**Hand-over note: remote-operated humanoid for switch rooms**

The customer services electrical switch rooms and builds its own field equipment. It wants a full-size two-legged humanoid robot, on a two-post stand, to work cabinet controls by remote control while people stay outside. Off the stand, its legs must carry it on one foot.

**What they need**
- 30 robots a year.
- 25 driven body axes and two five-finger hands, which their remote desk already expects.
- About 1,700 mm tall. With the arms down it must pass a 700 mm gap.
- At most 70 kg, or 85 kg with its stand. It is moved by hoist.
- 3 kg in each hand, out to full reach.
- Fingertips on controls 1,000 to 1,700 mm above the platform, on a face 400 mm ahead of the hip line.
- The operator must see the panel and the robot's hands.
- 48 V, 250 W on average, 1.5 hours on its own battery, and a connection for an outside supply.
- Battery changed on the stand, without unplugging cables by hand.
- Stop by button and by radio: a controlled stop, then drive power off within one second (stop category 1, IEC 60204-1). It must keep its posture without power.
- A failed joint drive changed whole in the field, with hand keys and no soldering.

**What it fits**
- Their platform has two groups of four holes for M6 bolts from below, each group on a 27 mm circle, centres 296 mm apart. The robot's soles rest on the same platform.
- Dry rooms, 5 to 35 °C.

**Who makes it**
A small milling and turning shop. It will not build moulds or press tools for this number, and a few fitters do all the assembly.

**Design reasoning**

**1. Three loads set the sizes**
- *Arm straight out.* The knuckles are 539 mm from the shoulder. 3 kg × 9.81 × 0.539 m = 16 N m, and the arm adds an estimated 9 N m: about 25 N m.
- *Standing on one leg at 70 kg.* About 55 kg hangs beyond the standing hip, some 0.2 m to the side: 55 × 9.81 × 0.2 = 108 N m at hip roll.
- *On the stand, feet lifted, both hands loaded.* The posts are 172 mm behind the hips: 690 N × 0.172 m + 60 N × 0.686 m = 160 N m.

**2. Where the 25 axes go**
Each leg gets six, each arm five, the waist one and the neck two. Bending wrists would take axes from the legs, which need all six to place a foot. So the hand rolls but does not bend, and the waist only turns.

**3. Four sizes of joint drive**
One size for every joint would be simplest to stock. But the large drive's bearing, gearing, motor and brake weigh 1.85 kg, and 25 sets make 46 kg. Four sizes bring this to 23 kg.

| Drive | Joints | Rated / peak, N m |
|---|---|---|
| Large, 30:1 | hip pitch | 66 / 184 |
| Large, 42:1 | hip roll, knee | 92 / 250 |
| Medium, 100:1 | waist, hip yaw | 35 / 82 |
| Medium, 50:1 | ankle cranks | 23 / 60 |
| Small, 100:1 | shoulder, upper arm, elbow | 29 / 54 |
| Mini, 100:1 | forearm roll, neck | 7 / 19 |

- Hip pitch, hip roll, knee and ankle have planetary gearing, reckoned at 0.92 efficiency. At 0.7, as for strain wave gearing, the 42:1 drive would give 70 N m instead of 92.
- The other joints have strain wave gearing, which gives 100:1 in one stage.
- The small drives have a stronger grade of it, rated 30 N m. The plain grade's 24 N m falls short of the 25 N m that a loaded arm takes straight out. All eight get it, so that one spare fits each. Its peak is still reckoned at 54 N m.
- A crossed roller bearing carries each drive's output. Hip yaw gets a 96 mm bearing, as wide as the large drive's, since the whole leg hangs on it.
- Each drive holds its own driver board and two encoders, and has one keyed plug for power and data. It comes out whole.

**4. Hips end to end in a tube**
The two hip pitch drives are 91 mm long and their output faces 186 mm apart, so their caps stand 4 mm apart inside an octagonal 7075 tube. Each sits in a side plate held by 16 M4 screws. L-shaped brackets, 12 mm thick at the large outputs, lead on to roll and yaw.

**5. Ankle drives in the shin**
A large drive on the ankle axis fails at once: its flange has a radius of 57 mm, and the axis is 54 mm above the floor. Two medium drives in the shin work 40 mm cranks and two rods instead.
- The rods meet the foot 42 mm behind the ankle. Together they pitch it at mid-travel with 2 × 23 × 42/40 = 48 N m, 126 at peak. Against each other they roll it.
- With its crank level, a rod carries 60 N m / 0.040 m = 1.5 kN; its rod ends are rated at 4 kN. Toward the ends of travel the crank's lever shortens, so the controller must cut the torque there to keep to 1.5 kN.

**6. Narrow shoulders, long enough arms**
The shoulder pitch drives reach inward through the torso's side plates. The robot is then about 550 mm wide over the sleeves. With these 97 mm drives wholly outside the plates it would be about 620 mm, which leaves 40 mm on each side of the gap instead of 75.

The lowest control is 385 mm below the shoulder and 425 mm ahead of it, 573 mm away. The fingertips reach about 620 mm, since their last joints stay a little bent.

**7. A torso of flat plates**
A milled base carries the waist drive. Two 8 mm sides, a 10 mm deck and 6 mm back and chest plates close the box. Each shoulder hangs under an end of the deck, below a lifting eye rated at 70 kg. Depth cameras in head and chest, a stereo camera and a lidar show the panel and hands.

**8. Supply and stop**
- Use is 250 W × 1.5 h = 375 Wh. The 48 V, 9 Ah battery holds 432 Wh.
- The battery slides between two rails onto a blind-mate socket. A selector passes either battery or outside supply.
- Stop button and radio relay lie in series with the contactor's coil. The joints ramp down, and 0.5 s later the contactor cuts them and the spring brakes close.
- Reckoned without gear friction, the brakes slip below the gearing's peak torque. With friction, at 0.7, those at waist and hip yaw slip only at 0.6 × 100 / 0.7 = 86 N m, above the peak of 82. Whether a stop at speed loads the gears that far has to be worked out; if so, these drives need a weaker brake. At the output, a small one holds 0.35 × 100 = 35 N m and a hip roll one 4 × 42 = 168 N m.
- Sleeved cables run from drive to drive outside the joints, in P-clips on the body and legs and under the arms' sleeves.

**9. The stand holds the pelvis**
Holding the torso would make the legs swing whenever the waist turns. From the pelvis, waist, arms and legs can still move. The posts stand behind the heels, with 46 mm between heel and post foot.

Each 30 mm steel post takes 80 N m: 80,000 / 2,651 mm³ = 30 MPa. Over its free 800 mm it bends about 3 mm. A 25 mm post would bend over 6 mm.

**Making 30 a year**
- *Drive shells:* 750 sets a year, turned from aluminium, then drilled and milled.
- *Leg and arm brackets, pelvis, shins:* milled from 7075 without castings. Inside corners are rounded for the cutter.
- *Torso and stand plates:* laser-cut 6061, then drilled; most are also tapped.
- *Posts and rods:* sawn bar, tapped at the ends.
- *Head shell, backpack, console, trays, guards:* printed in nylon powder, which needs no mould.
- *Bought:* motors, gearing, bearings, brakes, hands, battery, computer and sensors.

**Assembly**
1. Build and run each drive on the bench.
2. Build the stand, then the pelvis with its hip pitch and roll drives, and bolt them together.
3. Build the legs and hang them on the hip roll outputs.
4. Build the torso on the waist drive, with shoulders, head and electronics, and lower it onto two dowels in the pelvis.
5. Screw on the arms, and plug and clip the cables.
6. Push in the battery and close the backpack.

To change a drive, unplug it, take the link off its output and undo its flange screws. Where the next drive covers the link's screws, that one comes out first. The knee drive also needs its outer ring off, the arm's drives their sleeve. The waist drive needs the torso off the pelvis, and the lidar and chest plate off its front. A hip pitch drive comes out with its side plate, and the neck's lower drive with its bridge. A shoulder pitch drive comes out sideways with its mount, after the deck has been unscrewed and lifted off its dowels.

**Check against the brief**
- *25 axes, two five-finger hands:* met.
- *Height:* met, 1,710 mm with the head level.
- *700 mm gap:* met, about 550 mm.
- *Mass:* met by estimate, 62 kg and 75 kg with the stand; to be weighed.
- *Hoist:* met, two 70 kg eyes for 75 kg with the stand, with a beam that lets both pull straight up past the head.
- *3 kg per hand:* met for movements, 25 N m against a peak of 54. Met by estimate for an unbroken hold at full stretch, 25 N m against the 0.42 × 100 × 0.7 = 29 N m that the shoulder's motors give all day. The 4 N m between them are needed, since the arm's own 9 N m is an estimate. Four hooked fingers hold 4 × 0.5 / 0.04 = 50 N, against 29 N.
- *Reach:* met, about 620 mm against 573. Without a bending wrist, the finger meets some controls at a slant; whether it can still press and turn them is to be tested.
- *Remote control and operator's view:* to be tested. The computer brings its own wireless link to the desk, since the radio receiver serves only the stop.
- *One foot:* strong enough for short spells, 108 N m against a peak of 250; balance is to be tested. Missed for long stands: it exceeds the rated 92 N m, and the gearing's own 100. The hip roll drives must get a stronger motor and gearing, and then be tested for heat.
- *48 V, outside supply:* met, 100 A connectors and an 80 A fuse for 250 W / 48 V = 5 A on average.
- *1.5 h:* to be tested. 432 Wh against 375 leaves only 13 % of the battery for losses and ageing; if they take more, it needs a larger one. The 250 W average is not shown yet: the draw of drives and electronics has to be added up.
- *Battery change:* met, eight screws and no cable. The hanging supply leads must be held aside.
- *Stop within one second:* 0.5 s by design; to be tested.
- *Posture without power:* met on the stand at legs, waist, shoulders, upper arms and elbows; a shoulder's brake holds 35 N m against 25. Missed at neck and forearm roll, which have no brakes: the head can sink. The mini drive must get a spring brake as well; its torque, and the room for a longer drive, have to be worked out. Missed off the stand too, where locked joints alone do not keep the robot from tipping over. There it must always stay on the hoist's beam, with the slings just slack, so that they catch it; eyes and deck have to be sized for that jerk, and the customer asked whether its switch rooms have room for a hoist.
- *Drive change:* met by plugs and screws outside the arms' sleeves, but slow at the waist, neck, hip pitch and shoulder pitch drives; time to be tested. Hook-and-loop straps hold the cable on two drives in each arm, where ties would have to be cut and renewed. Missed under the sleeves, which are sewn shut: a zip must replace one long seam, and how it bends with the elbow has to be worked out.
- *Platform:* met, four M6 on 27 mm under each post foot, 296 mm apart.
- *Dry rooms, 5 to 35 °C:* to be tested, above all the drives' heat at 35 °C.
- *30 a year, small shop, few fitters:* no moulds or press tools, but the hours for 750 drives a year have to be worked out.

Also open: the arms must move aside before the hips have their full range, and a leg swings fully back only off the stand. The controller must block these collisions, and the customer say whether its desk can work with that.

The model below does not yet have the mini brakes, the stronger hip roll drives, the eyes and deck for a caught fall or the zipped sleeves. It cannot be released until it has all four.

design.py (build123d, millimetres) builds the pieces and their assembly, and ends with product, the parts list, where each made piece names the folder of its shop programs. Part 1 of 5:

FILE: design.py
"""A full-size electric biped with 25 body axes and two five-finger hands, on its two-post stand."""

import math
from bisect import bisect
from collections import defaultdict
from dataclasses import dataclass, replace
from functools import cache
from itertools import accumulate

from build123d import *


# ---- Axes: x to the robot's right, y forward, z up ----
HIP_Z = 1014  # hip pitch axis
HIP_OUT = 93  # output faces of the hip pitch drives
HIP_X, HIP_DROP, ROLL_Y = 148, 71, 50  # hip roll axis: out, below the pitch axis; its output face
YAW_DROP = 81  # hip yaw output below the roll axis
KNEE_OUT, KNEE_Y, KNEE_Z = 107, -20, 565  # knee output face and axis
SHIN_X, ANKLE_Y, ANKLE_Z = 154, 6, 54  # ankle centre
CRANK_Y, CRANK_ZS, CRANK_R = -29, (430, 330), 40  # output faces of the upper and lower ankle drive, crank radius
HEEL_X, HEEL_BACK = 28, 42  # lower rod ends, from the ankle centre
WAIST_Z = 1118  # waist output face
SHOULDER_OUT, SHOULDER_Y, SHOULDER_Z = 162, -25, 1385  # shoulder pitch output face and axis
ARM_X, ARM_ROLL_BACK = 212, 36  # shoulder roll axis; its output face behind the pitch axis
ARM_YAW_DROP, ELBOW_DROP, WRIST_ROLL_DROP, WRIST_DROP = 57, 215, 354, 445  # all below the shoulder
ELBOW_OUT = 40  # elbow output face, outside the arm's axis
NECK_Y, NECK_YAW_Z, NECK_Z, NECK_OUT = -10, 1484, 1530, 33  # neck yaw output, pitch axis and its output face
ARM_SPREAD, ARM_BACK, ELBOW_BEND, HEAD_NOD = 2.2, 3.5, 6.5, 22

# ---- Screws: pitch, clearance hole, head, counterbore, key. Cap screws are class 12.9; all screws in metal are set with thread-locker ----
METRIC = {2: (0.4, 2.4, 3.8, 4.4, 1.5), 2.5: (0.45, 2.9, 4.5, 5.2, 2), 3: (0.5, 3.4, 5.5, 6.2, 2.5), 4: (0.7, 4.5, 7, 7.6, 3),
          5: (0.8, 5.5, 8.5, 9.5, 4), 6: (1, 6.6, 10, 11, 5), 8: (1.25, 9, 13, 14.5, 6)}
BUTTON = {2.5: (4.7, 1.4, 1.5), 3: (5.7, 1.65, 2), 4: (7.6, 2.2, 2.5)}  # ISO 7380 head, height, key
LENGTHS = (4, 5, 6, 8, 10, 12, 14, 16, 20, 25, 30, 35, 40, 45)
PILOT, PLAY = 1.5, 0.1  # depth of a link's pilot on a drive, play of a pilot
SLIP, TIGHT = 0.03, -0.02  # a dowel's hole in the piece that is put on, and in the one that holds it
LEAD_IN, BOND = 0.4, 0.04  # chamfer on every seat; play of a bonded seat
TAPPING_PILOT = 2.3  # for 2.9 screws in printed pieces
BOARD_T = 1.6
SOCKET_W, SOCKET_H, SOCKET_L = 13.6, 5.2, 12  # each drive's XT30 2+2 socket for power and CAN
SOCKET_PINS = [(-10.4, 4.3, 1.9), (-10.4, -0.7, 1.9), (-10.9, -4.9, 0.9), (-8.9, -4.9, 0.9)]  # its holes, from its mouth: power 5 apart, CAN beside them
# Sealed rotor bearings, by bore: type, outside, inner ring; their wave washer's size, outside, bore, sheet, fitted height and force
BALL_BEARINGS = {6: ("686", 13, 8.2), 8: ("688", 16, 10.6), 10: ("6800", 19, 12.9)}
WAVE_WASHERS = {6: ("624", 12.6, 10, 0.2, 0.8, 15), 8: ("625", 15.6, 12.8, 0.2, 0.9, 20), 10: ("626", 18.6, 15.3, 0.25, 1, 25)}
BALL_BEARING_W = 5


@dataclass(frozen=True)
class Drive:
    """One size of joint module. z runs from the output face to the cap."""
    name: str  # the shells' size
    gear: str  # the gearing's size
    bearing: str  # the output bearing's size
    od: float  # ring gear and motor housing
    race_d: float  # output bearing
    out_d: float  # output flange: the crossed roller bearing's inner ring
    out_l: float
    ring_z: float  # front of the bearing's outer ring
    out: tuple  # screw circles are (thread, circle, count)
    dowel: tuple  # diameter, length
    flange_d: float
    flange_t: float  # the flange, and the link's ring in front of it
    mount: tuple
    pin: tuple  # the flange's dowel: diameter, length, angle
    body_d: float  # gear housing, outside and inside
    body_bore: float
    tie: tuple
    tie_z: float  # where the tie screws' heads bear
    tie_l: float
    planetary: bool
    ratio: int
    cup: float  # from the gearing's output face to the ring gear's seat
    gear_w: float
    pitch_d: float
    boss_d: float
    boss_bore: float
    boss: tuple
    hub_d: float
    hub_l: float
    shaft_d: float
    journal: float
    motor: tuple  # outside, stack, over the windings, inside, air gap, rotor bore, bare rim
    leads: tuple  # the phase pins' diameter and pitch
    rating: tuple  # of the motor: N m all day, N m peak, rpm, volts
    limit: tuple  # of the gearing: N m rated, N m peak
    well: float  # how far the brake is sunk into the rotor
    brake: tuple  # diameter, length, N m at which it slips
    shell_bore: float
    board_screws: int
    cap: tuple
    hood: str  # of its plug
    grams: tuple  # output bearing, gearing, stator, rotor, brake
    flats: float = 0  # across the flange, where it is cut square

    wide = property(lambda s: s.race_d > s.od)  # a wide bearing is screwed to the link, through the flange
    housing = property(lambda s: s.bearing if s.wide else s.name)
    shim = property(lambda s: s.bearing if s.planetary else s.gear)
    face = property(lambda s: s.out_l - 3)  # the flange's face, which a link bears on
    front = property(lambda s: s.face - s.flange_t)  # the front of that link's ring
    back = property(lambda s: s.face + s.flange_t)  # the flange's back
    seat = property(lambda s: s.out_l + s.cup)
    gear_end = property(lambda s: s.seat + s.gear_w)
    input_z = property(lambda s: s.seat - 4 * s.planetary)  # the front of the gearing's input
    shaft_bore = property(lambda s: round(max(SPINDLE_HOLE, s.shaft_d - 3.4), 1))
    bearing_z = property(lambda s: s.gear_end + s.hub_l + 1.7)  # front rotor bearing
    coil_z = property(lambda s: s.gear_end + 4.5)
    stack_z = property(lambda s: s.coil_z + (s.motor[2] - s.motor[1]) / 2)
    shield_z = property(lambda s: s.coil_z + s.motor[2] + 1)
    hub_z = property(lambda s: s.bearing_z + BALL_BEARING_W + 1.7)  # the rotor's hub, and its bore
    hub_bore = property(lambda s: s.journal + 2)
    well_d = property(lambda s: s.brake[0] + PLAY if s.brake[0] else SENSOR_ROOM)  # centres the brake
    floor = property(lambda s: s.shield_z + FLOOR_T - s.well)  # the brake's seat
    rear_z = property(lambda s: s.floor - LIP_T - WAVE_WASHERS[s.journal][4] - BALL_BEARING_W)  # rear rotor bearing
    magnet_z = property(lambda s: s.floor + s.brake[1] + 0.5)
    board_z = property(lambda s: s.magnet_z + 3.5)
    board_d = property(lambda s: s.shell_bore - 1)
    board = property(lambda s: (2, s.board_d - 6.5, s.board_screws))
    cap_z = property(lambda s: s.board_z + BOARD_T + SOCKET_H + 0.7)
    length = property(lambda s: s.cap_z + 2)
    lead_r = property(lambda s: (s.motor[0] / 2 - s.motor[6] + s.motor[3] / 2) / 2)  # where the row of leads rises
    efficiency = property(lambda s: 0.92 if s.planetary else 0.7)
    rated = property(lambda s: int(min(s.limit[0], s.rating[0] * s.ratio * s.efficiency)))
    peak = property(lambda s: int(min(s.limit[1], s.rating[1] * s.ratio * s.efficiency)))
    speed = property(lambda s: s.rating[2] * 6 // s.ratio)


LARGE = Drive("Large", "Large", "Large", od=96, race_d=96, out_d=64, out_l=19, ring_z=7, out=(6, 48, 6), dowel=(5, 10), flange_d=114, flange_t=8, mount=(4, 106, 12), pin=(4, 10, 0),
              body_d=100, body_bore=80, tie=(4, 89, 8), tie_z=9, tie_l=35, planetary=True, ratio=30, cup=12, gear_w=7, pitch_d=74, boss_d=62, boss_bore=16, boss=(6, 44, 3),
              hub_d=20, hub_l=2, shaft_d=10, journal=10, motor=(85, 23, 34, 63, 0.6, 51, 2.2), leads=(2.4, 12.7), rating=(2.4, 6.7, 1600, 48), limit=(100, 250),
              well=19.5, brake=(43, 16, 4), shell_bore=85, board_screws=4, cap=(3, 90.5, 4), hood="Straight", grams=(520, 530, 465, 191, 140))
STANCE = replace(LARGE, gear="Stance", ratio=42)  # hip roll and knee, which carry the body on one leg
MEDIUM = Drive("Medium", "Medium", "Medium", od=70, race_d=70, out_d=44, out_l=16, ring_z=5, out=(5, 33, 6), dowel=(4, 10), flange_d=88, flange_t=7, mount=(4, 80, 6), pin=(4, 10, 0),
               body_d=74, body_bore=56.4, tie=(3, 62, 12), tie_z=5, tie_l=45, planetary=False, ratio=100, cup=21.3, gear_w=7.5, pitch_d=50.8, boss_d=32, boss_bore=16, boss=(3, 24, 8),
               hub_d=20.9, hub_l=4.7, shaft_d=9, journal=10, motor=(60, 10, 19, 43, 0.6, 33, 1.8), leads=(1.6, 5.08), rating=(0.5, 1.4, 4000, 48), limit=(40, 82),
               well=0, brake=(43, 11, 0.6), shell_bore=60, board_screws=2, cap=(2.5, 65, 4), hood="Straight", grams=(250, 270, 140, 54, 90))
# The whole leg hangs on the hip yaw drive, so its bearing is as wide as the hips'
YAW = replace(MEDIUM, bearing="Yaw", race_d=96, out_d=64, ring_z=3, out=(6, 48, 6), dowel=(5, 10), flange_d=99, flange_t=9, mount=(4, 86, 8), tie_z=19.5, tie_l=30,
              grams=(520, 270, 140, 54, 90))
ANKLE = replace(MEDIUM, gear="Ankle", bearing="Ankle", planetary=True, ratio=50, boss_d=42, boss=(5, 30, 3), limit=(25, 60), grams=(250, 290, 140, 54, 90))
SMALL = Drive("Small", "Small", "Small", od=60, race_d=60, out_d=36, out_l=15, ring_z=5, out=(4, 27, 6), dowel=(3, 8), flange_d=74, flange_t=6, mount=(3, 67, 6), pin=(3, 8, 0),
              body_d=63, body_bore=47, tie=(3, 54, 12), tie_z=5, tie_l=45, planetary=False, ratio=100, cup=21.4, gear_w=6.5, pitch_d=43.2, boss_d=27.2, boss_bore=11, boss=(3, 19, 6),
              hub_d=18.8, hub_l=4.6, shaft_d=8, journal=8, motor=(50, 14, 22, 35, 0.6, 26, 1.6), leads=(1.6, 5.08), rating=(0.42, 1.2, 3800, 48), limit=(30, 54),
              well=0, brake=(35, 10, 0.35), shell_bore=50, board_screws=2, cap=(2.5, 55, 4), hood="Angled", grams=(170, 150, 114, 49, 55))
MINI = Drive("Mini", "Mini", "Mini", od=50, race_d=50, out_d=30, out_l=14, ring_z=5, out=(3, 22, 4), dowel=(3, 8), flange_d=63, flange_t=6, mount=(2.5, 57, 4), pin=(2.5, 6, 30),
             body_d=53, body_bore=39, tie=(3, 44, 6), tie_z=5, tie_l=40, planetary=False, ratio=100, cup=18.5, gear_w=6, pitch_d=35.6, boss_d=23, boss_bore=11, boss=(3, 17, 6),
             hub_d=14.6, hub_l=2.5, shaft_d=6, journal=6, motor=(40, 8, 15.2, 25.5, 0.4, 17, 1.5), leads=(1.6, 5.08), rating=(0.1, 0.28, 5000, 24), limit=(7.8, 28),
             well=-2.6, brake=(0, 0, 0), shell_bore=41.6, board_screws=2, cap=(2, 45.8, 4), hood="Angled", grams=(110, 90, 61, 22, 0), flats=55)
SHELLS, GEARS, BEARINGS = (LARGE, MEDIUM, SMALL, MINI), (LARGE, STANCE, MEDIUM, ANKLE, SMALL, MINI), (LARGE, MEDIUM, YAW, ANKLE, SMALL, MINI)
SHAFT_FLAT = 0.5  # a pair of flats drives the gearing, another the brake
SHIM_T, BOSS_PILOT = 0.2, 2  # a diamond-coated shim trebles the grip of the gearing's output on the output ring, whose pilot centres it
CENTRING, CENTRING_L = 0.01, 4  # play of the seats that centre the gearing and the rotor (H6, h6), and length of the motor housing's seat
JOURNAL_FIT, BEARING_FIT, BEARING_PLAY = 0.006, 0.01, 0.015  # the rotor bearings' inner rings (k5), the front outer ring (N7), and the rear one, which slides (G6)
HUB_FIT = 0.003  # how tight the rotor's hub sits on its ground seat, as a share of the diameter
FLOOR_T, LIP_T, BRAKE_GRIP = 3.5, 1.2, 4.5  # the end shield under the brake and behind the bearing; the brake under its screws
SPINDLE_D, SPINDLE_Z, SPINDLE_HOLE = 3, 4, 3.6  # brings the output's angle back to the board
V_RING = (2.8, 6, 2.5)  # a standard VA-3 on the spindle keeps the grease out of the hollow shaft: bore, outside, fitted width
STATOR_KEY = (2.5, 6, 1)  # a dowel through the motor housing clocks the stator: diameter, length, how far it enters the stack's notch
ENCODER_D, SENSOR_ROOM = 16, 24  # the rotor's magnet ring, and the room for the sensors under the board
PAD_T, PAD_GAP = 1, 0.8  # the gap pad that insulates and cools the board, and its squeezed thickness
SIGNAL_D, BRAKE_PINS = 0.6, ((-1.27, -14.8), (1.27, -14.8))  # the pins of thermistor and brake
STRIP_W, STRIP_H = 3.6, 4  # the sockets that the stator's and the brake's pins enter through the board
HOODS = {"Straight": (18, 12, 14), "Angled": (16, 9, 8)}  # of the drives' plugs: wide, high, long
CLIP_W, CLIP_T, CLIP_GRIP, CLIP_DEPTH = 10, 1.2, 2.6, 8.5  # a standard nylon P-clip; its two legs, and its M4 hole in a link
STRAP_W, STRAP_T, ARM_CABLE_D = 7, 1, 4  # a hook-and-loop strap, and the cable that it holds under the sleeve

# ---- Pelvis and stand ----
PELVIS_HALF, PELVIS_FLAT, PELVIS_W, PELVIS_BORE = 76, 40, 112, 138  # an octagonal tube
PELVIS_SIDE_T, PELVIS_BOSS_D = 9, 124
PELVIS_RIM = 72.5  # the middle of the tube's wall, at its flats
PELVIS_SCREWS = sorted({(a * y, b * z) for y, z in ((PELVIS_RIM, 0), (70, 33), (55, 55), (33, 70), (0, PELVIS_RIM)) for a in (-1, 1) for b in (-1, 1)})
PELVIS_PINS, WAIST_PINS = ((-PELVIS_RIM, 16), (PELVIS_RIM, 16)), ((-30, -31), (30, 31))  # dowels locate the side plates and the waist block
WAIST_BLOCK_HALF, WAIST_BLOCK_T, WAIST_NECK_D, WAIST_LEAD_IN = 38, 16, 54, 1.2
WAIST_SCREWS_Y = (-28, -14, 0, 14, 28)
IMU_SCREWS = ((-33, 0), (33, 0))
STAND_Z, STAND_T = HIP_Z - PELVIS_HALF, 15  # top of the stand plate
STAND_SCREWS = [(x, y) for x in (-38, 38) for y in (-29, 29)]
STAND_PINS, STAND_PIN_H = ((-42, -55), (42, -55)), 8  # two bright pins stand under the pelvis's sloping back
POST_X, POST_Y, POST_D, POST_TOP = 148, -172, 30, 970
POST_FOOT_D, POST_FOOT_H, POST_FOOT_FLOOR, POST_FOOT_SET_H = 39, 55, 15, 38
POST_FOOT_SCREWS = (6, 27, 4)  # bolts come up through the platform
COLLAR_D, COLLAR_H, COLLAR_EARS, COLLAR_FLANGE_T = 50, 38, 24, 12
STOP_COLLAR_D, STOP_COLLAR_H, STOP_SCREWS_H = 57, 30, (8, 22)
STOP_SLIT, STOP_CLAMP_X, STOP_CLAMP_Y = 3.2, -21.5, -7  # the stop collar is slit, and two screws draw it shut

# ---- Legs ----
HUB_T = {"Large": 12, "Yaw": 15.5, "Medium": 10, "Small": 8.5, "Mini": 7}  # a link's thickness on a drive's output
HIP_RING_D, HIP_RING_LIP, HIP_HUB_R, HIP_NOTCH_D = 124, 4, 33, 13
YAW_HALF, YAW_RIB, YAW_FILLET = 37, 10, 4.2  # hip yaw bracket: half its width, the height of its rim and ribs, its inside corner
THIGH_BAND_D, THIGH_BAND_H, THIGH_POST = 102, 15, 38.5
CAGE_HALF, CAGE_BAR, CAGE_FOOT_T, CAGE_BEND = 45, 13, 12, -74
CAGE_TOP = -YAW.back - THIGH_BAND_H
CAGE_WINDOWS, CAGE_SIDE_RUNG = (-102, -112, -154, -162), (-118, -127)  # the edges of the rungs in front and behind, and at the sides
THIGH_PINS, CAGE_PINS, BRACKET_PINS = ((-34.5, -34.5), (34.5, 34.5)), ((-19, 19), (19, 19)), ((-21, 4), (21, 4))  # dowels: ring to cage, cage to knee, ankle to foot
KNEE_D, KNEE_BORE, KNEE_W, KNEE_TOP = 132, 118, 65, 80
KNEE_RING_T, KNEE_RING_SCREWS = 3, (3, 125, 24)
CAGE_SCREWS = [(x, y) for x in (-10, 10) for y in (11, 26)]
SHIN_HALF, SHIN_FRONT, FORK_IN, FORK_OUT, FORK_R = 47, 24, 14, 21, 13
CRANK_T, CRANK_BOSS_D, CRANK_BOSS_H = 7, 14, 18
ROD_D, ROD_END_BALL, ROD_END_W, ROD_END_NECK, ROD_END_REACH, ROD_END_THREAD, NUT_H = 9, 14, 14, 8.6, 19, 14, 3
PIN_D, BUSH_D, BUSH_L, BUSH_FLANGE = 10, 12, 7, 18  # ISO 2338 pins in flanged bushes
CROSS_L, CROSS_H, EAR_T, EAR_R = 40, 20, 7, 11
SOLE_T, FOOT_T, FOOT_CHAMFER, BRACKET_T = 3, 12, 7, 6
FOOT_OUTLINE = [(24, 168, 12), (58, 140, 40), (75, 85, 90), (54, 5, 110), (71, -62, 45), (36, -112, 30)]  # one half: x, y, radius
BRACKET_SCREWS = [(x, y) for x in (-21, 21) for y in (-14, 22)]

# ---- Torso: heights are above the waist's output face ----
SHOULDER_H = SHOULDER_Z - WAIST_Z
TORSO_HALF, TORSO_T = 92, 8  # inside of the side plates, their thickness
TORSO_BACK, TORSO_FRONT, PLATE_T = -60, 40, 6
BASE_BACK, BASE_FRONT, WING_H, WING_ROOT = -48, 48, (34, 48), (54, 27)
BASE_SCREWS_Y, BASE_PINS_Y = (-36, -12, 12, 32), (-24, 22)
DECK_H, DECK_T, DECK_HALF = 310, 10, 138
DECK_SCREWS_Y, EYE_X, EYE_SHANK = (-54, 10, 30), 127, 9
MOUNT_IN, MOUNT_D = 116, 82  # shoulder mount
MOUNT_SCREWS = [(x, SHOULDER_Y + y) for x in (122, 132) for y in (-30, 30)]
DECK_PIN_Y, MOUNT_PINS = 20, [(EYE_X, SHOULDER_Y + y) for y in (-20, 20)]  # dowels through the deck
BACK_SCREWS_H, CHEST_SCREWS_H = (42, 55, 213), (115, 213, 285)
BACK_TOP_SCREWS_X = (-40, 0, 40)
PACK_H, PACK_W, PACK_L, PACK_R, PACK_STEP, PACK_DEPTH, PACK_WALL = 184, 176, 234, 46, 26, 66, 2.5  # backpack: its middle's height, then sizes
STEP_HALF, LID_INSET = 80, 13  # the backpack's narrow foot; its lid's rim
BATTERY, BATTERY_GAP = (132, 56, 186), 4  # and the air between it and the back plate
DOCK, DOCK_H, DOCK_SCREW_X = (40, 16, 7), 250, 42  # the socket that the battery is pushed onto: wide, high, how far it enters; its height and screws
RAIL_X, RAIL, RAIL_H = 72, (10, 25), (104, 258)  # two flat bars carry battery and backpack
RAIL_SCREWS_H, BATTERY_SCREWS_H = (130, 212), (PACK_H - 54, PACK_H + 54)
PACK_SCREWS_H, PACK_SCREW_BACK = (110, 250), 19
PANEL_AT, PANEL_TILT, PANEL_W, PANEL_L, PANEL_T = (0, -88, 327), 35, 136, 60, 3
PANEL_SCREWS = [(x, y) for x in (-54, 54) for y in (-16, 16)]
STOP_AT, GLANDS_AT, BUTTONS_AT = (-33, -9), ((6, -2), (29, -2)), ((-40, 19), (-24, 19), (-8, 19))
CONSOLE_SCREWS = ((-52, -46), (52, -46))
TRAY_W, TRAY_D, TRAY_H, TRAY_SHELVES = 104, 42, (3, 50), (3, 33)
TRAY_SCREWS = ((-44, 22), (44, 22))
TRAY_BOARD, TRAY_POSTS = (94, 34), (((-25, -3.5), (25, 3.5)), ((-42, 6), (42, 6)))  # the boards' screws, on the lower and the upper shelf
# The power board's right half, which a half turn repeats on the left: the inlet's terminal, the tips of the sockets
POWER_INLET, INLET_S, INLET_H, OUTLET_X = (6.8, 2), 12, 6, 48.5
OUTLETS = {"XT60": (8, 15.6, 8.2, 15.4, 7.5), "XT30": (-8.6, 10.2, 5.2, 14.1, 6)}  # standard sockets: y, wide, high, from the pins to the tip, nose
OUTLET_PINS, INLET_PINS = {"XT60": (7.2, 2.7), "XT30": (5, 1.9)}, (4.43, 1.85)  # pitch and hole of the sockets' two pins, and of a terminal's nine
FUSE_PEG = (19.75, 12.9, 2.4)  # x, y and hole of the peg under a leg fuse's holder
BRANCHES = {"XT60": ("leg", 40, 30), "XT30": ("arm", 15, 10)}  # what each feeds, its fuse and its working current
OUTLET_HOOD = 12  # how far a plug and its angled hood stand beyond the socket's tip
FAN_AT, FAN_S, FAN_T, FAN_PITCH, GUARD_T = (-54, 88), 50, 10, 40, 2  # a standard 50 mm fan, holes 40 apart
RADIO_X, RADIO_H, RADIO_L = -98, 162, 84
RIB_SCREWS_H = (98, 142)
COMPUTER_H, COMPUTER = 140, (120, 26, 112)
COMPUTER_SCREWS = [(x, COMPUTER_H + h) for x in (-50, 50) for h in (-34, 46)]
CHEST_CAMERA_H, SENSOR_BOARD_H, LIDAR_H = 214, 262, 48  # on the chest
LIGHT_AT, LIGHT_TILT = (62, 268), 35
CONVERTER_AT, CONTACTOR_AT, UNIT_EARS = (-36, 172), (38, 172), 34  # on the back plate
CHOPPER_AT, SELECTOR_AT = (-41, 114), (41, 114)  # across the back plate, below them
NECK_LEG = (29, 37)
NECK_SCREWS = [(x * sum(NECK_LEG) / 2, y) for x in (-1, 1) for y in (-14, 14)]

# ---- Arms and hands ----
SMALL_RING_D, MINI_RING_D, ARM_HUB_R, ARM_HALF, WRIST_HALF = 75, 64, 22, 20, 17
ARM_T, ARM_RIB, ARM_RIB_IN, ARM_RIB_Z = 9.5, 4, 29.5, (-106, -36)  # the arm's bones where they meet their rings; the upper arm's ribs and web
TUBE_D, TUBE_BORE, CUFF_D, CUFF_H = 34, 29, 42, 12  # the forearm under its sleeve
HAND_CONVERTER, TUBE_FLAT = (7, 20, 56, 8), 16  # thick, wide, long, below the roll output; the flat that it is bonded on
SLEEVE_T, SLEEVE_SEAMS = 1, (60, ELBOW_DROP, 424)
SLEEVE = [(30, -40, 40, -44, 56, 2.2), (60, -40, 40, -44, 56, 2.2), (80, -42, 42, -44, 56, 2.1), (102, -38, 38, -39, 57, 2.2), (124, -40, 40, -40, 57, 2.2), (146, -38, 38, -40, 57, 2.2),
          (166, -40, 40, -51, 57, 2.3), (188, -45, 45, -67, 56, 2.6), (215, -46, 46, -67, 55, 2.9), (242, -44, 46, -65, 52, 2.7), (266, -33, 41, -48, 49, 2.4),
          (288, -25, 41, -35, 46, 2.3), (312, -23, 47, -35, 45, 2.2), (346, -20, 49, -39, 44, 2.3), (370, -14, 49, -35, 38, 2.2), (396, -9, 52, -31, 33, 2),
          (424, -3, 55, -29, 29, 2), (454, -2, 56, -29, 29, 2)]  # below the shoulder; back, front, in, out, with the elbow a little bent
PALM = [(4, -20, 20, -22, 22, 2.2), (14, -20, 20, -30, 30, 3), (38, -19, 19, -35, 35, 3.6), (62, -15, 16, -37, 37, 4), (85, -11, 12, -38, 38, 4.5)]  # below the wrist, palm, back, then across
FINGERS_Y, KNUCKLE, FINGER_W, PROXIMAL, DISTAL = (-28.5, -9.5, 9.5, 28.5), 94, 16, 40, 42
FINGER_CURL, THUMB_OUT, THUMB_SWING = (5, 18), 76, 15
THUMB_AT, THUMB_ARM = (-9, 25, -36), 18

# ---- Head: from the neck's pitch axis, with the head level ----
HEAD = [(-24, -79, 79, -56, 132, 2.4), (91, -80, 80, -58, 132, 2.4), (180, -80, 80, -58, 130, 2.4)]  # height, left, right, back, front
HEAD_WALL, HEAD_RIB_H, HEAD_RIB_T, CHIN, CROWN = 3, 83, 5, 102, 76
HEAD_SCREWS_Y, HEAD_LUG_T = (4, 62), 4
SHELF_HALF, SHELF_T, SHELF_Y, SHELF_LIP = 48, 6, (-38, 100), 26
HEAD_ARM_SCREWS_Y = (-3, 19, 40)
CAMERA, CAMERA_PITCH, CAMERA_THREAD = (90, 25, 25), 45, 3  # a standard depth camera: two M3 in its back, 45 apart and 3 deep
CAMERA_Y, CAMERA_EAR_T = 76.5, 5.5  # its back in the head, and the ears that carry it
HEAD_BOARD_Y, SPEAKER_AT, SPEAKER = -6, (51, 30), (12, 34, 42)


# ======== Sketches and features ========

def outline(*corners):
    """A face through corners (u, v) or (u, v, radius)."""
    points, ends, edges = [Vector(c[0], c[1]) for c in corners], [], []
    for k, corner in enumerate(corners):
        here = points[k]
        back, on = (points[k - 1] - here).normalized(), (points[(k + 1) % len(points)] - here).normalized()
        radius, half = corner[2] if len(corner) > 2 else 0, math.acos(max(-1, min(1, back.dot(on)))) / 2
        run = radius / math.tan(half)
        ends.append((here + back * run, here + (back + on).normalized() * (radius / math.sin(half) - radius), here + on * run))
    for k, (start, middle, end) in enumerate(ends):
        if (end - start).length > 1e-6:
            edges.append(Edge.make_three_point_arc(start, middle, end))
        if (ends[(k + 1) % len(ends)][0] - end).length > 1e-6:
            edges.append(Edge.make_line(end, ends[(k + 1) % len(ends)][0]))
    return Face(Wire(edges))


def belt(*wheels):
    """A face whose edge runs anticlockwise round wheels (u, v, radius): a negative radius is a hollow, 0 a corner."""
    runs, edges = [], []
    for (u0, v0, r0), (u1, v1, r1) in zip(wheels, wheels[1:] + wheels[:1]):
        angle = math.atan2(v1 - v0, u1 - u0) - math.acos((r0 - r1) / math.hypot(u1 - u0, v1 - v0))
        runs.append((angle, Vector(u0 + r0 * math.cos(angle), v0 + r0 * math.sin(angle)), Vector(u1 + r1 * math.cos(angle), v1 + r1 * math.sin(angle))))
    for k, (u, v, r) in enumerate(wheels):
        (a, _, start), (b, end, onward) = runs[k - 1], runs[k]
        if (end - start).length > 1e-6:
            middle = a + math.copysign(((b - a) * math.copysign(1, r)) % math.tau, r) / 2
            edges.append(Edge.make_three_point_arc(start, (u + r * math.cos(middle), v + r * math.sin(middle)), end))
        edges.append(Edge.make_line(end, onward))
    return Face(Wire(edges))


def disc(d, u=0, v=0):
    return Face(Wire.make_circle(d / 2, Plane((u, v, 0))))


def oblong(u0, u1, v0, v1, r=0):
    return outline((u0, v0, r), (u1, v0, r), (u1, v1, r), (u0, v1, r))


def both_sides(half):
    """A right half's corners, followed by their mirror images."""
    return [*half, *((-c[0], *c[1:]) for c in reversed(half))]


def along_x(sketch, x0, x1, mode=Mode.ADD):
    """Extrudes a sketch drawn in y and z."""
    extrude(Plane.YZ.offset(x0) * sketch, x1 - x0, dir=(1, 0, 0), mode=mode)


def along_y(sketch, y0, y1, mode=Mode.ADD):
    """Extrudes a sketch drawn in x and z."""
    extrude(Plane.XZ.offset(-y0) * sketch, y1 - y0, dir=(0, 1, 0), mode=mode)


def along_z(sketch, z0, z1, mode=Mode.ADD):
    """Extrudes a sketch drawn in x and y."""
    extrude(Plane.XY.offset(z0) * sketch, z1 - z0, dir=(0, 0, 1), mode=mode)


def turned(profile, mode=Mode.ADD):
    """Revolves corners (radius, z) about z."""
    revolve(Plane.XZ * outline(*profile), Axis.Z, mode=mode)


def broken(profile, *corners):
    """The profile with a lead-in chamfer on each of the corners, given by their numbers."""
    out = []
    for k, (r, z) in enumerate(profile):
        for near in (profile[k - 1], profile[(k + 1) % len(profile)]) if k in corners else ():
            step = LEAD_IN / math.dist(near, (r, z))
            out.append((r + (near[0] - r) * step, z + (near[1] - z) * step))
        if k not in corners:
            out.append((r, z))
    return out


CUT, KEEP = Mode.SUBTRACT, Mode.INTERSECT
UP, DOWN, FORE, AFT, RIGHT, LEFT = (Vector(v) for v in ((0, 0, 1), (0, 0, -1), (0, 1, 0), (0, -1, 0), (1, 0, 0), (-1, 0, 0)))


def facing(at, out, x=None):
    """A place whose z points along out: a screw's head, or a hole's mouth."""
    return Plane(origin=at, x_dir=x, z_dir=out).location


def ring_of(pattern, z, out=UP, start=None):
    """The places of a screw circle; it straddles the x axis unless it has a start."""
    _, circle, count = pattern
    angles = [math.radians(360 * k / count + (180 / count if start is None else start)) for k in range(count)]
    return [facing((circle / 2 * math.cos(a), circle / 2 * math.sin(a), z), out) for a in angles]


def bored(places, d, depth):
    with Locations(*places):
        Cylinder(d / 2, depth, align=(Align.CENTER, Align.CENTER, Align.MAX), mode=CUT)


def tapped(places, thread, depth, through=False):
    bored(places, thread, depth)
    if not through:
        bored(places, tap_drill(thread), depth + 2 * METRIC[thread][0])


def cleared(places, thread, depth, sunk=0):
    bored(places, METRIC[thread][1], depth)
    if sunk:
        bored(places, METRIC[thread][3], sunk)


def dowelled(places, d, depth, fit, through=False):
    """Reamed holes; the drill goes on past a blind one."""
    bored(places, d + fit, depth)
    if not through:
        bored(places, d - 0.2, depth + 0.5)


def tap_drill(thread):
    return 6.8 if thread == 8 else round(thread - METRIC[thread][0], 2)


def longest(room):
    """The longest stock screw that fits."""
    return max(length for length in LENGTHS if length <= room + 1e-6)


def out_depth(s):
    return 1.5 * s.out[0] + 1


def hub_grip(s, thick):
    """How much of a link lies under the heads of the output screws, which are sunk flush."""
    return thick - s.out[0] - 0.5


def on_output(place, s, thick=None, sunk=True):
    """Pilot, dowel hole and screw holes of a link on the output of the drive at place."""
    thick = thick or HUB_T[s.bearing]
    bored([place * Pos(0, 0, PILOT)], s.out_d + PLAY, PILOT)
    bored([place * Pos(s.out[1] / 2, 0, 0)], s.dowel[0] + SLIP, thick)
    cleared([place * p for p in ring_of(s.out, -thick, DOWN)], s.out[0], thick, sunk * (thick - hub_grip(s, thick)))


def flange_pin(s, z, out=UP):
    return Rot(0, 0, s.pin[2]) * facing((s.mount[1] / 2, 0, z), out)


def on_flange(place, s, thick=None):
    """Pilot, dowel hole and screw holes of the link that carries the drive at place."""
    thick = thick or s.flange_t
    bored([place * Pos(0, 0, s.face)], s.od + PLAY, thick)
    dowelled([place * flange_pin(s, s.face)], s.pin[0], thick, SLIP, through=True)
    cleared([place * p for p in ring_of(s.mount, s.front, DOWN)], s.mount[0], s.flange_t)


def axis(place):
    return place.z_axis.direction


def half_turn(side):
    return Rot(0, 0, 0 if side > 0 else 180)


def mirrored(part):
    with BuildPart() as other:
        add(mirror(part, Plane.YZ, mode=Mode.PRIVATE))
    return other.part


def section(x, y0, y1, z0, z1, n, mid, side):
    """The outline across x: y0 to y1 wide at height mid, z0 to z1 high. n: 2 an ellipse, 3 full, 6 nearly square."""
    y, half, edges = (y0 + y1) / 2, (y1 - y0) / 2, []
    for high in (z1 - mid, z0 - mid):
        turns = [k * math.pi / 400 for k in range(401)]
        rise = [abs(math.sin(t)) ** (2 / n) if 0 < k < 400 else 0 for k, t in enumerate(turns)]
        fine = [Vector(x, y + half * math.copysign(abs(math.cos(t)) ** (2 / n), math.cos(t)), mid + high * r) for t, r in zip(turns, rise)]
        run = [0, *accumulate((b - a).length for a, b in zip(fine, fine[1:]))]
        spots = [(bisect(run, s := run[-1] * k / 12) - 1, s) for k in range(1, 12)]
        points = [fine[0], *(fine[i] + (fine[i + 1] - fine[i]) * ((s - run[i]) / (run[i + 1] - run[i])) for i, s in spots), fine[-1]]
        ways = [Vector(0, 0, way * high).normalized() * (run[-1] / 12) for way in (1, -1)]
        edges.append(Edge.make_spline(points, ways, parameters=list(range(13)), scale=False))
    return Wire([edges[side < 0], Edge.make_line((x, y0, mid), (x, y1, mid))] if side else edges)


def domed(row, depth):
    """Rows that close an end over depth."""
    x, y0, y1, z0, z1, n, mid = row
    y = (y0 + y1) / 2
    return [(x + depth * (1 - math.sqrt(1 - f * f)), y + (y0 - y) * f, y + (y1 - y) * f, mid + (z0 - mid) * f, mid + (z1 - mid) * f, n, mid)
            for f in (0.12, 0.2, 0.3, 0.4, 0.5, 0.6, 0.7, 0.8, 0.87, 0.93, 0.97, 0.99, 1)]


def even(rows):
    """Rows at even steps, on curves that pass through the given ones and never overshoot them."""
    steps = [math.hypot(b[0] - a[0], max(abs(v - u) for u, v in zip(a[1:5], b[1:5]))) for a, b in zip(rows, rows[1:])]
    rates = [[(v - u) / h for u, v in zip(a, b)] for a, b, h in zip(rows, rows[1:], steps)]
    slopes = [rates[0], *([2 * p * q / (p + q) if p * q > 0 else 0 for p, q in zip(a, b)] for a, b in zip(rates, rates[1:])), rates[-1]]
    out, count = [], min(max(round(sum(steps) / 15), 10), 40)
    for i in range(count):
        s, k = i * sum(steps) / (count - 1), 0
        while k < len(steps) - 1 and s > steps[k]:
            s, k = s - steps[k], k + 1
        t, h = s / steps[k], steps[k]
        out.append([(1 + 2 * t) * (1 - t) ** 2 * a + t * (1 - t) ** 2 * h * p + t * t * (3 - 2 * t) * b + t * t * (t - 1) * h * q
                    for a, b, p, q in zip(rows[k], rows[k + 1], slopes[k], slopes[k + 1])])
    return out


def sculpted(rows, at, wall=0.0, start=0, end=0, side=0):
    """A smooth solid through rows (x, y0, y1, z0, z1, n, mid) on the plane at; start and end are the depths of domes.
    With wall: the room inside, which runs past an open end. side: 1 or -1 gives one half."""
    rows = [(*r[:6], r[6] if len(r) > 6 else (r[3] + r[4]) / 2) for r in rows]
    slope = lambda k, i: (rows[min(k + 1, len(rows) - 1)][i] - rows[max(k - 1, 0)][i]) / (rows[min(k + 1, len(rows) - 1)][0] - rows[max(k - 1, 0)][0])
    rows = [(r[0], *(r[i] + wall * math.hypot(1, slope(k, i)) * (1 if i % 2 else -1) for i in range(1, 5)), *r[5:]) for k, r in enumerate(rows)]
    for way, depth in ((1, start), (-1, end)):
        first, rest = (rows[0], rows[1:]) if way > 0 else (rows[-1], rows[-2::-1])
        first = (first[0] + way * (wall if depth else -bool(wall)), *first[1:])
        rows = ((domed(first, way * (depth - wall)) if depth else [first]) + rest)[::way]
    return Solid.make_loft([at * section(*r[:6], r[6] - side * bool(wall), side) for r in even(rows)])


HANGING = Plane(origin=(0, 0, 0), x_dir=(0, 0, -1), z_dir=(0, -1, 0))  # rows run down; across them lie x, and y turned round
RISING = Plane(origin=(0, 0, 0), x_dir=(0, 0, 1), z_dir=(0, 1, 0))  # rows run up; across them lie x and y


# ======== Standard parts ========

def hexagon(across):
    return outline(*[(across / math.sqrt(3) * math.cos(k * math.pi / 3), across / math.sqrt(3) * math.sin(k * math.pi / 3)) for k in range(6)])


def make_cap_screw(d, length):
    _, _, head, _, key = METRIC[d]
    with BuildPart() as screw:
        turned([(0, -length), (d / 2, -length), (d / 2, 0), (head / 2, 0), (head / 2, d), (0, d)])
        along_z(hexagon(key), 0.45 * d, d, CUT)
    return screw.part


def make_button_screw(d, length):
    head, high, key = BUTTON[d]
    with BuildPart() as screw:
        turned([(0, -length), (d / 2, -length), (d / 2, 0), (head / 2, 0), (head / 2, 0.3 * high), (0.65 * key, high), (0, high)])
        along_z(hexagon(key), 0.3 * high, high, CUT)
    return screw.part


def make_set_screw(d, length):
    with BuildPart() as screw:
        turned([(0, -length), (0.3 * d, -length), (d / 2, 0.2 * d - length), (d / 2, 0), (0, 0)])
        along_z(hexagon(d / 2), -d / 2, 0, CUT)
    return screw.part


def make_tapping_screw(d, length):
    with BuildPart() as screw:
        turned([(0, -length), (0.3, -length), (d / 2, 0.8 * d - length), (d / 2, 0), (2.75, 0), (2.75, 1.4), (1.8, 2.4), (0, 2.4)])
        along_z(oblong(-1.4, 1.4, -0.3, 0.3), 1.2, 2.4, CUT)
        along_z(oblong(-0.3, 0.3, -1.4, 1.4), 1.2, 2.4, CUT)
    return screw.part


def make_nut(d, across, high):
    with BuildPart() as nut:
        along_z(hexagon(across), 0, high)
        along_z(disc(d), 0, high, CUT)
    return nut.part


def make_pin(d, length):
    with BuildPart() as pin:
        turned([(0, 0), (0.4 * d, 0), (d / 2, 0.1 * d), (d / 2, length - 0.1 * d), (0.4 * d, length), (0, length)])
    return pin.part


def make_ring(bore, outside, length):
    with BuildPart() as ring:
        along_z(disc(outside), 0, length)
        if bore:
            along_z(disc(bore), 0, length, CUT)
    return ring.part


def make_bush():
    with BuildPart() as bush:
        turned([(PIN_D / 2 + 0.02, 1 - BUSH_L), (BUSH_D / 2, 1 - BUSH_L), (BUSH_D / 2, 0), (BUSH_FLANGE / 2, 0), (BUSH_FLANGE / 2, 1), (PIN_D / 2 + 0.02, 1)])
    return bush.part


def make_wave_washer(bore):
    """Three waves, at the fitted height."""
    _, outside, inside, sheet, high, _ = WAVE_WASHERS[bore]
    wave, turns = (high - sheet) / 2, [math.radians(10 * k) for k in range(36)]
    rim = lambda d: Edge.make_spline([(d / 2 * math.cos(a), d / 2 * math.sin(a), wave + wave * math.cos(3 * a)) for a in turns], periodic=True)
    with BuildPart() as washer:
        extrude(Face.make_surface_from_curves(rim(inside), rim(outside)), sheet, dir=(0, 0, 1))
    return washer.part


def make_v_ring():
    """Its lip presses on a face at z = 0."""
    bore, outside, width = V_RING
    with BuildPart() as seal:
        turned([(bore / 2, -width), (outside / 2, -width), (outside / 2, -1), (bore / 2 + 0.6, -1), (outside / 2, -0.1), (outside / 2 - 0.2, 0.2), (bore / 2, -0.9)])
    return seal.part


def make_eye_bolt():
    with BuildPart() as bolt:
        turned([(0, -EYE_SHANK), (3, -EYE_SHANK), (3, 0), (7, 0), (7, 3), (3.5, 9), (2, 14), (0, 14)])
        with Locations(facing((0, 0, 24), FORE)):
            Torus(10.5, 2.5)
    return bolt.part


def make_rod_end():
    """The ball's centre is the origin, its bore runs along x, the M6 shank points down."""
    with BuildPart() as end:
        along_x(disc(20), -2.75, 2.75)
        turned([(0, -8), (2.6, -8), (3, -12), (3, -ROD_END_REACH - ROD_END_THREAD), (0, -ROD_END_REACH - ROD_END_THREAD)])
        Sphere(ROD_END_BALL / 2 + 0.03, mode=CUT)
    return end.part


def make_rod_end_ball():
    with BuildPart() as ball:
        Sphere(ROD_END_BALL / 2)
        along_z(disc(ROD_END_NECK), -ROD_END_W / 2, ROD_END_W / 2)
        along_z(disc(6.02), -ROD_END_W / 2, ROD_END_W / 2, CUT)
    return ball.part


def clip_reach(d):
    """From a P-clip's loop to its screw."""
    return d / 2 + 8


def make_clip(d):
    """The cable runs along y above the origin, and the screw lies toward +x."""
    r, bend, upper, end = (d + CLIP_T) / 2, 1 + CLIP_T / 2, CLIP_GRIP - CLIP_T / 2, clip_reach(d) + CLIP_W / 2  # along the middle of the band
    fall = math.degrees(math.asin((r + CLIP_T / 2 - upper - bend) / (r + bend)))
    foot = (r + bend) * math.cos(math.radians(fall))
    with BuildPart() as clip:
        with BuildLine(Plane.XZ) as path:
            Line((end, CLIP_T / 2), (0, CLIP_T / 2))
            CenterArc((0, r + CLIP_T / 2), r, -90, -270 - fall)
            CenterArc((foot, upper + bend), bend, 180 - fall, 90 + fall)
            Line((foot, upper), (end, upper))
        with BuildSketch(Plane(origin=(end, 0, CLIP_T / 2), x_dir=FORE, z_dir=LEFT)):
            Rectangle(CLIP_W, CLIP_T)
        sweep(path=path.line)
        bored([Pos(clip_reach(d), 0, CLIP_GRIP)], 4.4, CLIP_GRIP)
        fillet(clip.edges().filter_by(Axis.Z).group_by(Axis.X)[-1], 0.4 * CLIP_W)
    return clip.part


def make_fan_frame():
    with BuildPart() as frame:
        along_z(oblong(-FAN_S / 2, FAN_S / 2, -FAN_S / 2, FAN_S / 2, 4), 0, FAN_T)
        along_z(disc(FAN_S - 2.8), 0, FAN_T, CUT)
        along_z(disc(25), 0, 2)
        for k in range(3):
            along_z(Rot(0, 0, 120 * k) * oblong(0, FAN_S / 2 - 1, -2, 2), 0, 2)
        with GridLocations(FAN_PITCH, FAN_PITCH, 2, 2):
            Hole(2.15)
    return frame.part


def make_fan_rotor():
    with BuildPart() as rotor:
        along_z(disc(25), 2.3, FAN_T - 0.5)
        with PolarLocations(17, 7):
            with Locations((0, 0, 6)):
                Box(10.5, 10, 0.8, rotation=(35, 0, 0))
    return rotor.part


# ======== Joint modules ========

def race(s):
    """Radius, height and half size of the crossed rollers."""
    return s.out_d / 2 + 0.5, (s.ring_z + s.out_l - 1) / 2, 0.25 * (s.out_l - s.ring_z)


def boss_t(s):
    return 4 if s.planetary else round(0.084 * s.pitch_d, 1)


def boss_places(s, z):
    return ring_of(s.boss, z, start=0)


def boss_depth(s):
    return 1.5 * s.boss[0] + 1.5


def make_output_ring(s):
    """Inner ring of the bolted crossed roller bearing; the rollers are drawn as one ridge"""
    r, z, h = race(s)
    back, pilot = s.out_l - SHIM_T, s.boss_bore / 2 - 0.01
    with BuildPart() as ring:
        turned([(0, 0), (s.out_d / 2 - 0.3, 0), (s.out_d / 2, 0.3), (s.out_d / 2, z - h), (r + h - 0.5, z), (s.out_d / 2, z + h), (s.out_d / 2, back),
                (pilot, back), (pilot, back + BOSS_PILOT), (0, back + BOSS_PILOT)])
        bored(ring_of(s.out, 0, DOWN), s.out[0], out_depth(s))
        bored([facing((s.out[1] / 2, 0, 0), DOWN)], s.dowel[0], s.dowel[1] / 2)
        bored(boss_places(s, back), s.boss[0], boss_depth(s))
        bored([Pos(0, 0, back + BOSS_PILOT)], SPINDLE_D + BOND, back + BOSS_PILOT - SPINDLE_Z)
    return ring.part


def make_shim(s):
    with BuildPart() as shim:
        add(make_ring(s.boss_bore + 0.2, s.boss_d, SHIM_T))
        cleared(boss_places(s, SHIM_T), s.boss[0], SHIM_T)
    return shim.part


def keeper_places(s, z):
    """Two screws hold a wide bearing on its housing until the link's screws go through both."""
    return ring_of((*s.mount[:2], 2), z, DOWN)


def sunk_z(s):
    """Where the heads bear in a wide bearing's counterbores."""
    return s.ring_z + s.mount[0] + 0.4


def make_outer_ring(s):
    r, z, h = race(s)
    step = (s.tie[1] - METRIC[s.tie[0]][3]) / 2
    stepped = [(step, s.ring_z), (step, s.tie_z), (s.race_d / 2, s.tie_z)] if s.ring_z < s.tie_z < s.out_l else [(s.race_d / 2, s.ring_z)]
    with BuildPart() as ring:
        turned([(r - 0.3, s.ring_z), *stepped, (s.race_d / 2, s.out_l - 1), (r - 0.3, s.out_l - 1), (r - 0.3, z + h), (r + h - 0.3, z), (r - 0.3, z - h)])
        if s.wide:
            cleared(ring_of(s.mount, s.ring_z, DOWN) + keeper_places(s, s.ring_z), s.mount[0], s.out_l, sunk_z(s) - s.ring_z)
        else:
            cleared(ring_of(s.tie, s.ring_z, DOWN), s.tie[0], s.out_l)
    return ring.part


def gear_housing_profile(s):
    """Behind a wide bearing, the tie screws' heads lie in a recess."""
    race_seat, seat, end = (s.race_d + CENTRING) / 2, (s.od + CENTRING) / 2, s.gear_end + CENTRING_L
    recess = (s.tie[1] + METRIC[s.tie[0]][2] + 1) / 2
    front = [(s.body_bore / 2, s.tie_z), (recess, s.tie_z), (recess, s.out_l - 1)] if s.wide else [(s.body_bore / 2, s.out_l - 1)]
    return broken([(race_seat, s.face), (s.flange_d / 2, s.face), (s.flange_d / 2, s.back), (s.body_d / 2, s.back), (s.body_d / 2, end),
                   (seat, end), (seat, s.seat), (s.body_bore / 2, s.seat), *front, (race_seat, s.out_l - 1)], 0, 1, 2, 5)


def make_gear_housing(s):
    with BuildPart() as housing:
        turned(gear_housing_profile(s))
        if s.flats:
            along_z(oblong(-s.flats / 2, s.flats / 2, -s.flats / 2, s.flats / 2), 0, s.length, KEEP)
        cleared(ring_of(s.tie, s.out_l - 1, DOWN), s.tie[0], s.cup + 1)
        dowelled([flange_pin(s, s.face, DOWN)], s.pin[0], s.flange_t, TIGHT, through=True)
        if s.wide:
            cleared(ring_of(s.mount, s.face, DOWN), s.mount[0], s.flange_t)
        tapped(keeper_places(s, s.face) if s.wide else ring_of(s.mount, s.face, DOWN), s.mount[0], s.flange_t, through=True)
    return housing.part


def make_ring_gear(s):
    """Circular spline, or a planetary set's ring; the teeth are drawn as a smooth face"""
    inside = s.pitch_d / 2 + 0.1
    barrel = [(inside, s.out_l + 1), (inside + 2.4, s.out_l + 1), (inside + 2.4, s.seat)] if s.planetary else [(inside, s.seat)]
    with BuildPart() as ring:
        turned([*barrel, (s.od / 2, s.seat), (s.od / 2, s.gear_end), (inside, s.gear_end)])
        cleared(ring_of(s.tie, s.seat, DOWN), s.tie[0], s.gear_w)
    return ring.part


def make_gear_output(s):
    """Flexspline, or the second stage's carrier with its three planets."""
    r, t, top, hole = s.pitch_d / 2 - 0.2, 0.6, s.out_l + boss_t(s), s.boss_bore / 2
    with BuildPart() as output:
        if s.planetary:
            turned([(hole, s.out_l), (s.boss_d / 2, s.out_l), (s.boss_d / 2, s.out_l + 0.5), (r - 2, s.out_l + 0.5), (r - 2, top), (hole, top)])
            with Locations((0, 0, top)):
                with PolarLocations(s.pitch_d * 5 / 16, 3, start_angle=60):
                    Cylinder(s.pitch_d * 3 / 16 - 0.2, s.seat + 1 - top, align=(Align.CENTER, Align.CENTER, Align.MIN))
        else:
            turned([(hole, s.out_l), (s.boss_d / 2, s.out_l), (s.boss_d / 2, s.out_l + 0.4), (r - 2, s.out_l + 0.4), (r, s.out_l + 2.4), (r, s.gear_end),
                    (r - t, s.gear_end), (r - t, s.out_l + 2.7), (r - 2.3, s.out_l + 1), (s.boss_d / 2, s.out_l + 1), (s.boss_d / 2, top), (hole, top)])
        cleared(boss_places(s, top), s.boss[0], boss_t(s))
    return output.part


def keyed_bore(d):
    """The bore of a hub on the rotor shaft's two flats."""
    r, flat = d / 2, d / 2 - SHAFT_FLAT
    half = math.sqrt(r * r - flat * flat)
    return Face(Wire([Edge.make_three_point_arc((flat, half), (0, r), (-flat, half)), Edge.make_line((-flat, half), (-flat, -half)),
                      Edge.make_three_point_arc((-flat, -half), (0, -r), (flat, -half)), Edge.make_line((flat, -half), (flat, half))]))


def make_gear_input(s):
    """Wave generator, or the first stage with the second's sun. It is pressed onto the shaft's nose, down to the bottom of its bore."""
    r, top, end = s.pitch_d / 2 - 1, s.gear_end - 0.3, s.gear_end + s.hub_l
    if s.planetary:
        front = [(0, s.input_z), (s.pitch_d / 8 - 0.2, s.input_z), (s.pitch_d / 8 - 0.2, s.seat + 1.5), (r, s.seat + 1.5), (r, top)]
    else:
        front = [(0, s.seat), (r, s.seat), (r, top), (r - 1.5, top), (r - 1.5, top - 2), (r - 4.5, top - 2), (r - 4.5, top)]
    with BuildPart() as plug:
        turned([*front, (s.hub_d / 2, top), (s.hub_d / 2, end), (0, end)])
        along_z(keyed_bore(s.shaft_d - JOURNAL_FIT), s.seat + 2, end, CUT)
        along_z(disc(SPINDLE_HOLE), 0, end, CUT)
    return plug.part


def bearing_seat(s, sliding=False):
    """Radii of a rotor bearing's seat, of the lip behind it, and of its boss; a sliding one's lip carries the wave washer."""
    outside = BALL_BEARINGS[s.journal][1]
    return (outside + (BEARING_PLAY if sliding else -BEARING_FIT)) / 2, outside / 2 - (1.8 if sliding else 1.2), outside / 2 + (1.5 if s.journal == 6 else 2)


def stator_seat(s):
    return s.motor[0] / 2 + 0.03


def stator_key(s):
    """The inner end of the dowel that clocks the stator."""
    return facing((s.motor[0] / 2 - STATOR_KEY[2], 0, s.stack_z + 3), RIGHT)

def motor_housing_profile(s, milled=True):
    """The hollow between the bearing's boss and the windings is milled after turning."""
    seat, lip, boss = bearing_seat(s)
    outside, stator, pocket, top = (s.od - CENTRING) / 2, stator_seat(s), s.hub_d / 2 + 0.8, s.bearing_z + BALL_BEARING_W
    coil = min(s.motor[0] / 2 - s.motor[6] + 1, (s.tie[1] - s.tie[0]) / 2 - 0.8)
    wall, shoulder = s.gear_end + 3.5, s.bearing_z + 0.5
    if milled:
        inside = [(stator, s.stack_z), (coil, s.stack_z), (coil, wall), (pocket + 1.8, wall), (pocket + 1.8, shoulder), (boss, shoulder), (boss, top)]
    else:
        inside = [(stator, top)] if top >= s.stack_z else [(stator, s.stack_z), (coil, s.stack_z), (coil, top)]
    return broken([(outside, s.gear_end), (outside, s.shield_z + 2), (stator, s.shield_z + 2), *inside, (seat, top), (seat, s.bearing_z), (lip, s.bearing_z),
                   (lip, s.bearing_z - 1), (pocket, s.bearing_z - 1), (pocket, s.gear_end + 1), (s.body_bore / 2 - 1, s.gear_end + 1), (s.body_bore / 2 - 1, s.gear_end)],
                  0, 1, 2, 3 + len(inside))


def cap_screw_l(s):
    return longest(s.length - s.shield_z - 2 + 2 * s.cap[0] + 3.5)


def make_motor_housing(s):
    with BuildPart() as housing:
        turned(motor_housing_profile(s))
        tapped(ring_of(s.tie, s.gear_end, DOWN), s.tie[0], s.tie_z + s.tie_l - s.gear_end + 1.6 * METRIC[s.tie[0]][0])
        tapped(ring_of(s.cap, s.shield_z + 2), s.cap[0], cap_screw_l(s) - s.length + s.shield_z + 3)
        dowelled([stator_key(s) * Pos(0, 0, 8)], STATOR_KEY[0], 7.5, TIGHT, through=True)
    return housing.part


def stator_pins(s):
    """(x, y, diameter) along the row: the three phases, with the thermistor's two pins between them."""
    d, pitch = s.leads
    return [(-s.lead_r, k * pitch / 2, SIGNAL_D if k % 2 else d) for k in range(2, -3, -1)]


def brake_pins(s):
    return [(x, y, SIGNAL_D) for x, y in BRAKE_PINS if s.brake[0]]


def pin_tip(s):
    return s.board_z + BOARD_T + STRIP_H - 0.5


def round_pins(pins, margin):
    """A slot round a row of pins."""
    xs, ys, ds = zip(*pins)
    reach = max(ds) / 2 + margin
    return oblong(min(xs) - reach, max(xs) + reach, min(ys) - reach, max(ys) + reach, reach - 0.1)


def make_stator(s):
    """Stack with its notch, potted end windings, and the pins of phases and thermistor."""
    outside, stack, over, inside, _, _, rim = s.motor
    coil, bore, top = outside / 2 - rim, inside / 2 + 1.3, s.stack_z + stack
    with BuildPart() as stator:
        turned([(bore, s.coil_z), (coil, s.coil_z), (coil, s.stack_z), (outside / 2, s.stack_z), (outside / 2, top), (coil, top), (coil, s.coil_z + over),
                (bore, s.coil_z + over), (bore, top), (inside / 2, top), (inside / 2, s.stack_z), (bore, s.stack_z)])
        half = (STATOR_KEY[0] + BOND) / 2
        along_z(oblong(outside / 2 - STATOR_KEY[2] - 0.2, outside, -half, half), s.stack_z, top, CUT)
        for x, y, d in stator_pins(s):
            along_z(disc(d, x, y), s.coil_z + over, pin_tip(s))
    return stator.part


def make_rotor(s):
    _, stack, _, inside, gap, bore, _ = s.motor
    with BuildPart() as rotor:
        along_z(disc(inside - 2 * gap), s.stack_z - 2, s.stack_z + stack + 2)
        along_z(disc(bore), s.stack_z - 2, s.stack_z + stack + 2, CUT)
    return rotor.part


def rotor_hub_profile(s):
    """Carries the rotor against its rim; it is hollowed where the rear bearing reaches into it."""
    bore, drum, stop, web = s.hub_bore / 2, s.motor[5] / 2 - 0.015, s.stack_z + s.motor[1] + 2, s.rear_z - 0.8
    rear = [(drum - 1.5, stop + 1), (drum - 1.5, web), (bore, web)] if web < stop else [(bore, stop + 1)]
    return broken([(bore, s.hub_z), (drum, s.hub_z), (drum, stop), (drum + 1.2, stop), (drum + 1.2, stop + 1), *rear], 0, 1)


def make_rotor_hub(s):
    with BuildPart() as hub:
        turned(rotor_hub_profile(s))
    return hub.part


def rotor_shaft_seats(s):
    """Diameter, start and end of the ground seats: the nose if it is thinner, front journal, hub, rear journal."""
    journal, start, shoulder = s.journal + JOURNAL_FIT, s.seat + 2, s.gear_end + s.hub_l
    nose = [(s.shaft_d + JOURNAL_FIT, start, shoulder)] * (s.shaft_d < s.journal)
    return [*nose, (journal, shoulder if nose else start, s.bearing_z + BALL_BEARING_W), (s.hub_bore * (1 + HUB_FIT), s.hub_z, s.rear_z), (journal, s.rear_z, s.magnet_z + 2)]


def rotor_shaft_profile(s, stock=0):
    """stock: what is left on the seats to grind."""
    *front, hub, rear = ([(d / 2 + stock, a), (d / 2 + stock, b)] for d, a, b in rotor_shaft_seats(s))
    start, end, collar, flange, z = s.seat + 2, rear[1][1], BALL_BEARINGS[s.journal][2] / 2, s.hub_bore / 2 + 1.2, front[-1][1][1]
    profile = [(s.shaft_bore / 2, start), *sum(front, []), (collar, z), (collar, z + 0.7), (flange, z + 0.7), (flange, s.hub_z), *hub, *rear, (s.shaft_bore / 2, end)]
    return broken(profile, 1, len(profile) - 4, len(profile) - 2)


def shaft_flats(s):
    """Diameter, start and end of each pair of flats."""
    return [(s.shaft_d, s.seat + 2, s.gear_end + s.hub_l)] + [(s.journal, s.floor + 0.5, s.magnet_z + 2)] * bool(s.brake[0])


def make_rotor_shaft(s, stock=0):
    with BuildPart() as shaft:
        turned(rotor_shaft_profile(s, stock))
        for d, start, end in shaft_flats(s):
            for angle in (0, 180):
                along_z(Rot(0, 0, angle) * oblong(d / 2 - SHAFT_FLAT, 8, -8, 8), start, end, CUT)
    return shaft.part


def spindle_l(s):
    return s.magnet_z - SPINDLE_Z


def make_spindle(s):
    with BuildPart() as spindle:
        along_z(disc(SPINDLE_D), 0, spindle_l(s))
    return spindle.part


def end_shield_profile(s):
    seat, lip, boss = bearing_seat(s, sliding=True)
    under, spigot, wall = s.floor - FLOOR_T, stator_seat(s) - CENTRING, s.well_d / 2 + 1.8
    front = [(boss, under), (wall, under), (wall, s.shield_z)] if under < s.shield_z - 1e-6 else [(boss, s.shield_z)]
    return broken([(spigot, s.shield_z), (spigot, s.shield_z + 2), (s.od / 2, s.shield_z + 2), (s.od / 2, s.cap_z), (s.shell_bore / 2, s.cap_z), (s.shell_bore / 2, s.board_z),
                   (s.well_d / 2, s.board_z), (s.well_d / 2, s.floor), (lip, s.floor), (lip, s.floor - LIP_T), (seat, s.floor - LIP_T), (seat, s.rear_z), (boss, s.rear_z), *front],
                  0, 2, 6, 11)


def brake_screws(s, z):
    return ring_of((2.5, s.brake[0] - 7, 3), z, start=90)


def pad_outline(s, margin=0):
    """The end shield's land without the seats of the board's screws; margin keeps the pad off the recess' wall."""
    r, seat = s.board_d / 2 + 0.2 - margin, 2.5 + margin
    land = disc(2 * r)
    for place in ring_of(s.board, 0):
        land -= Rot(0, 0, math.degrees(math.atan2(place.position.Y, place.position.X))) * oblong(s.board[1] / 2 - seat, s.od, -seat, seat, seat - 0.1)
    land = land.face()
    on_wall = [corner for corner in land.vertices() if abs(Vector(corner).length - r) < 1e-3 and abs(corner.Y) > 1e-3]
    return land.fillet_2d(2.2, on_wall)


def socket_relief(s, margin=0):
    """The room under the socket's soldered pins."""
    half = SOCKET_W / 2 + 0.5 + margin
    return oblong(0, s.od / 2 + SOCKET_PINS[0][0] + 3.2 + margin, -half, half, 2.2)
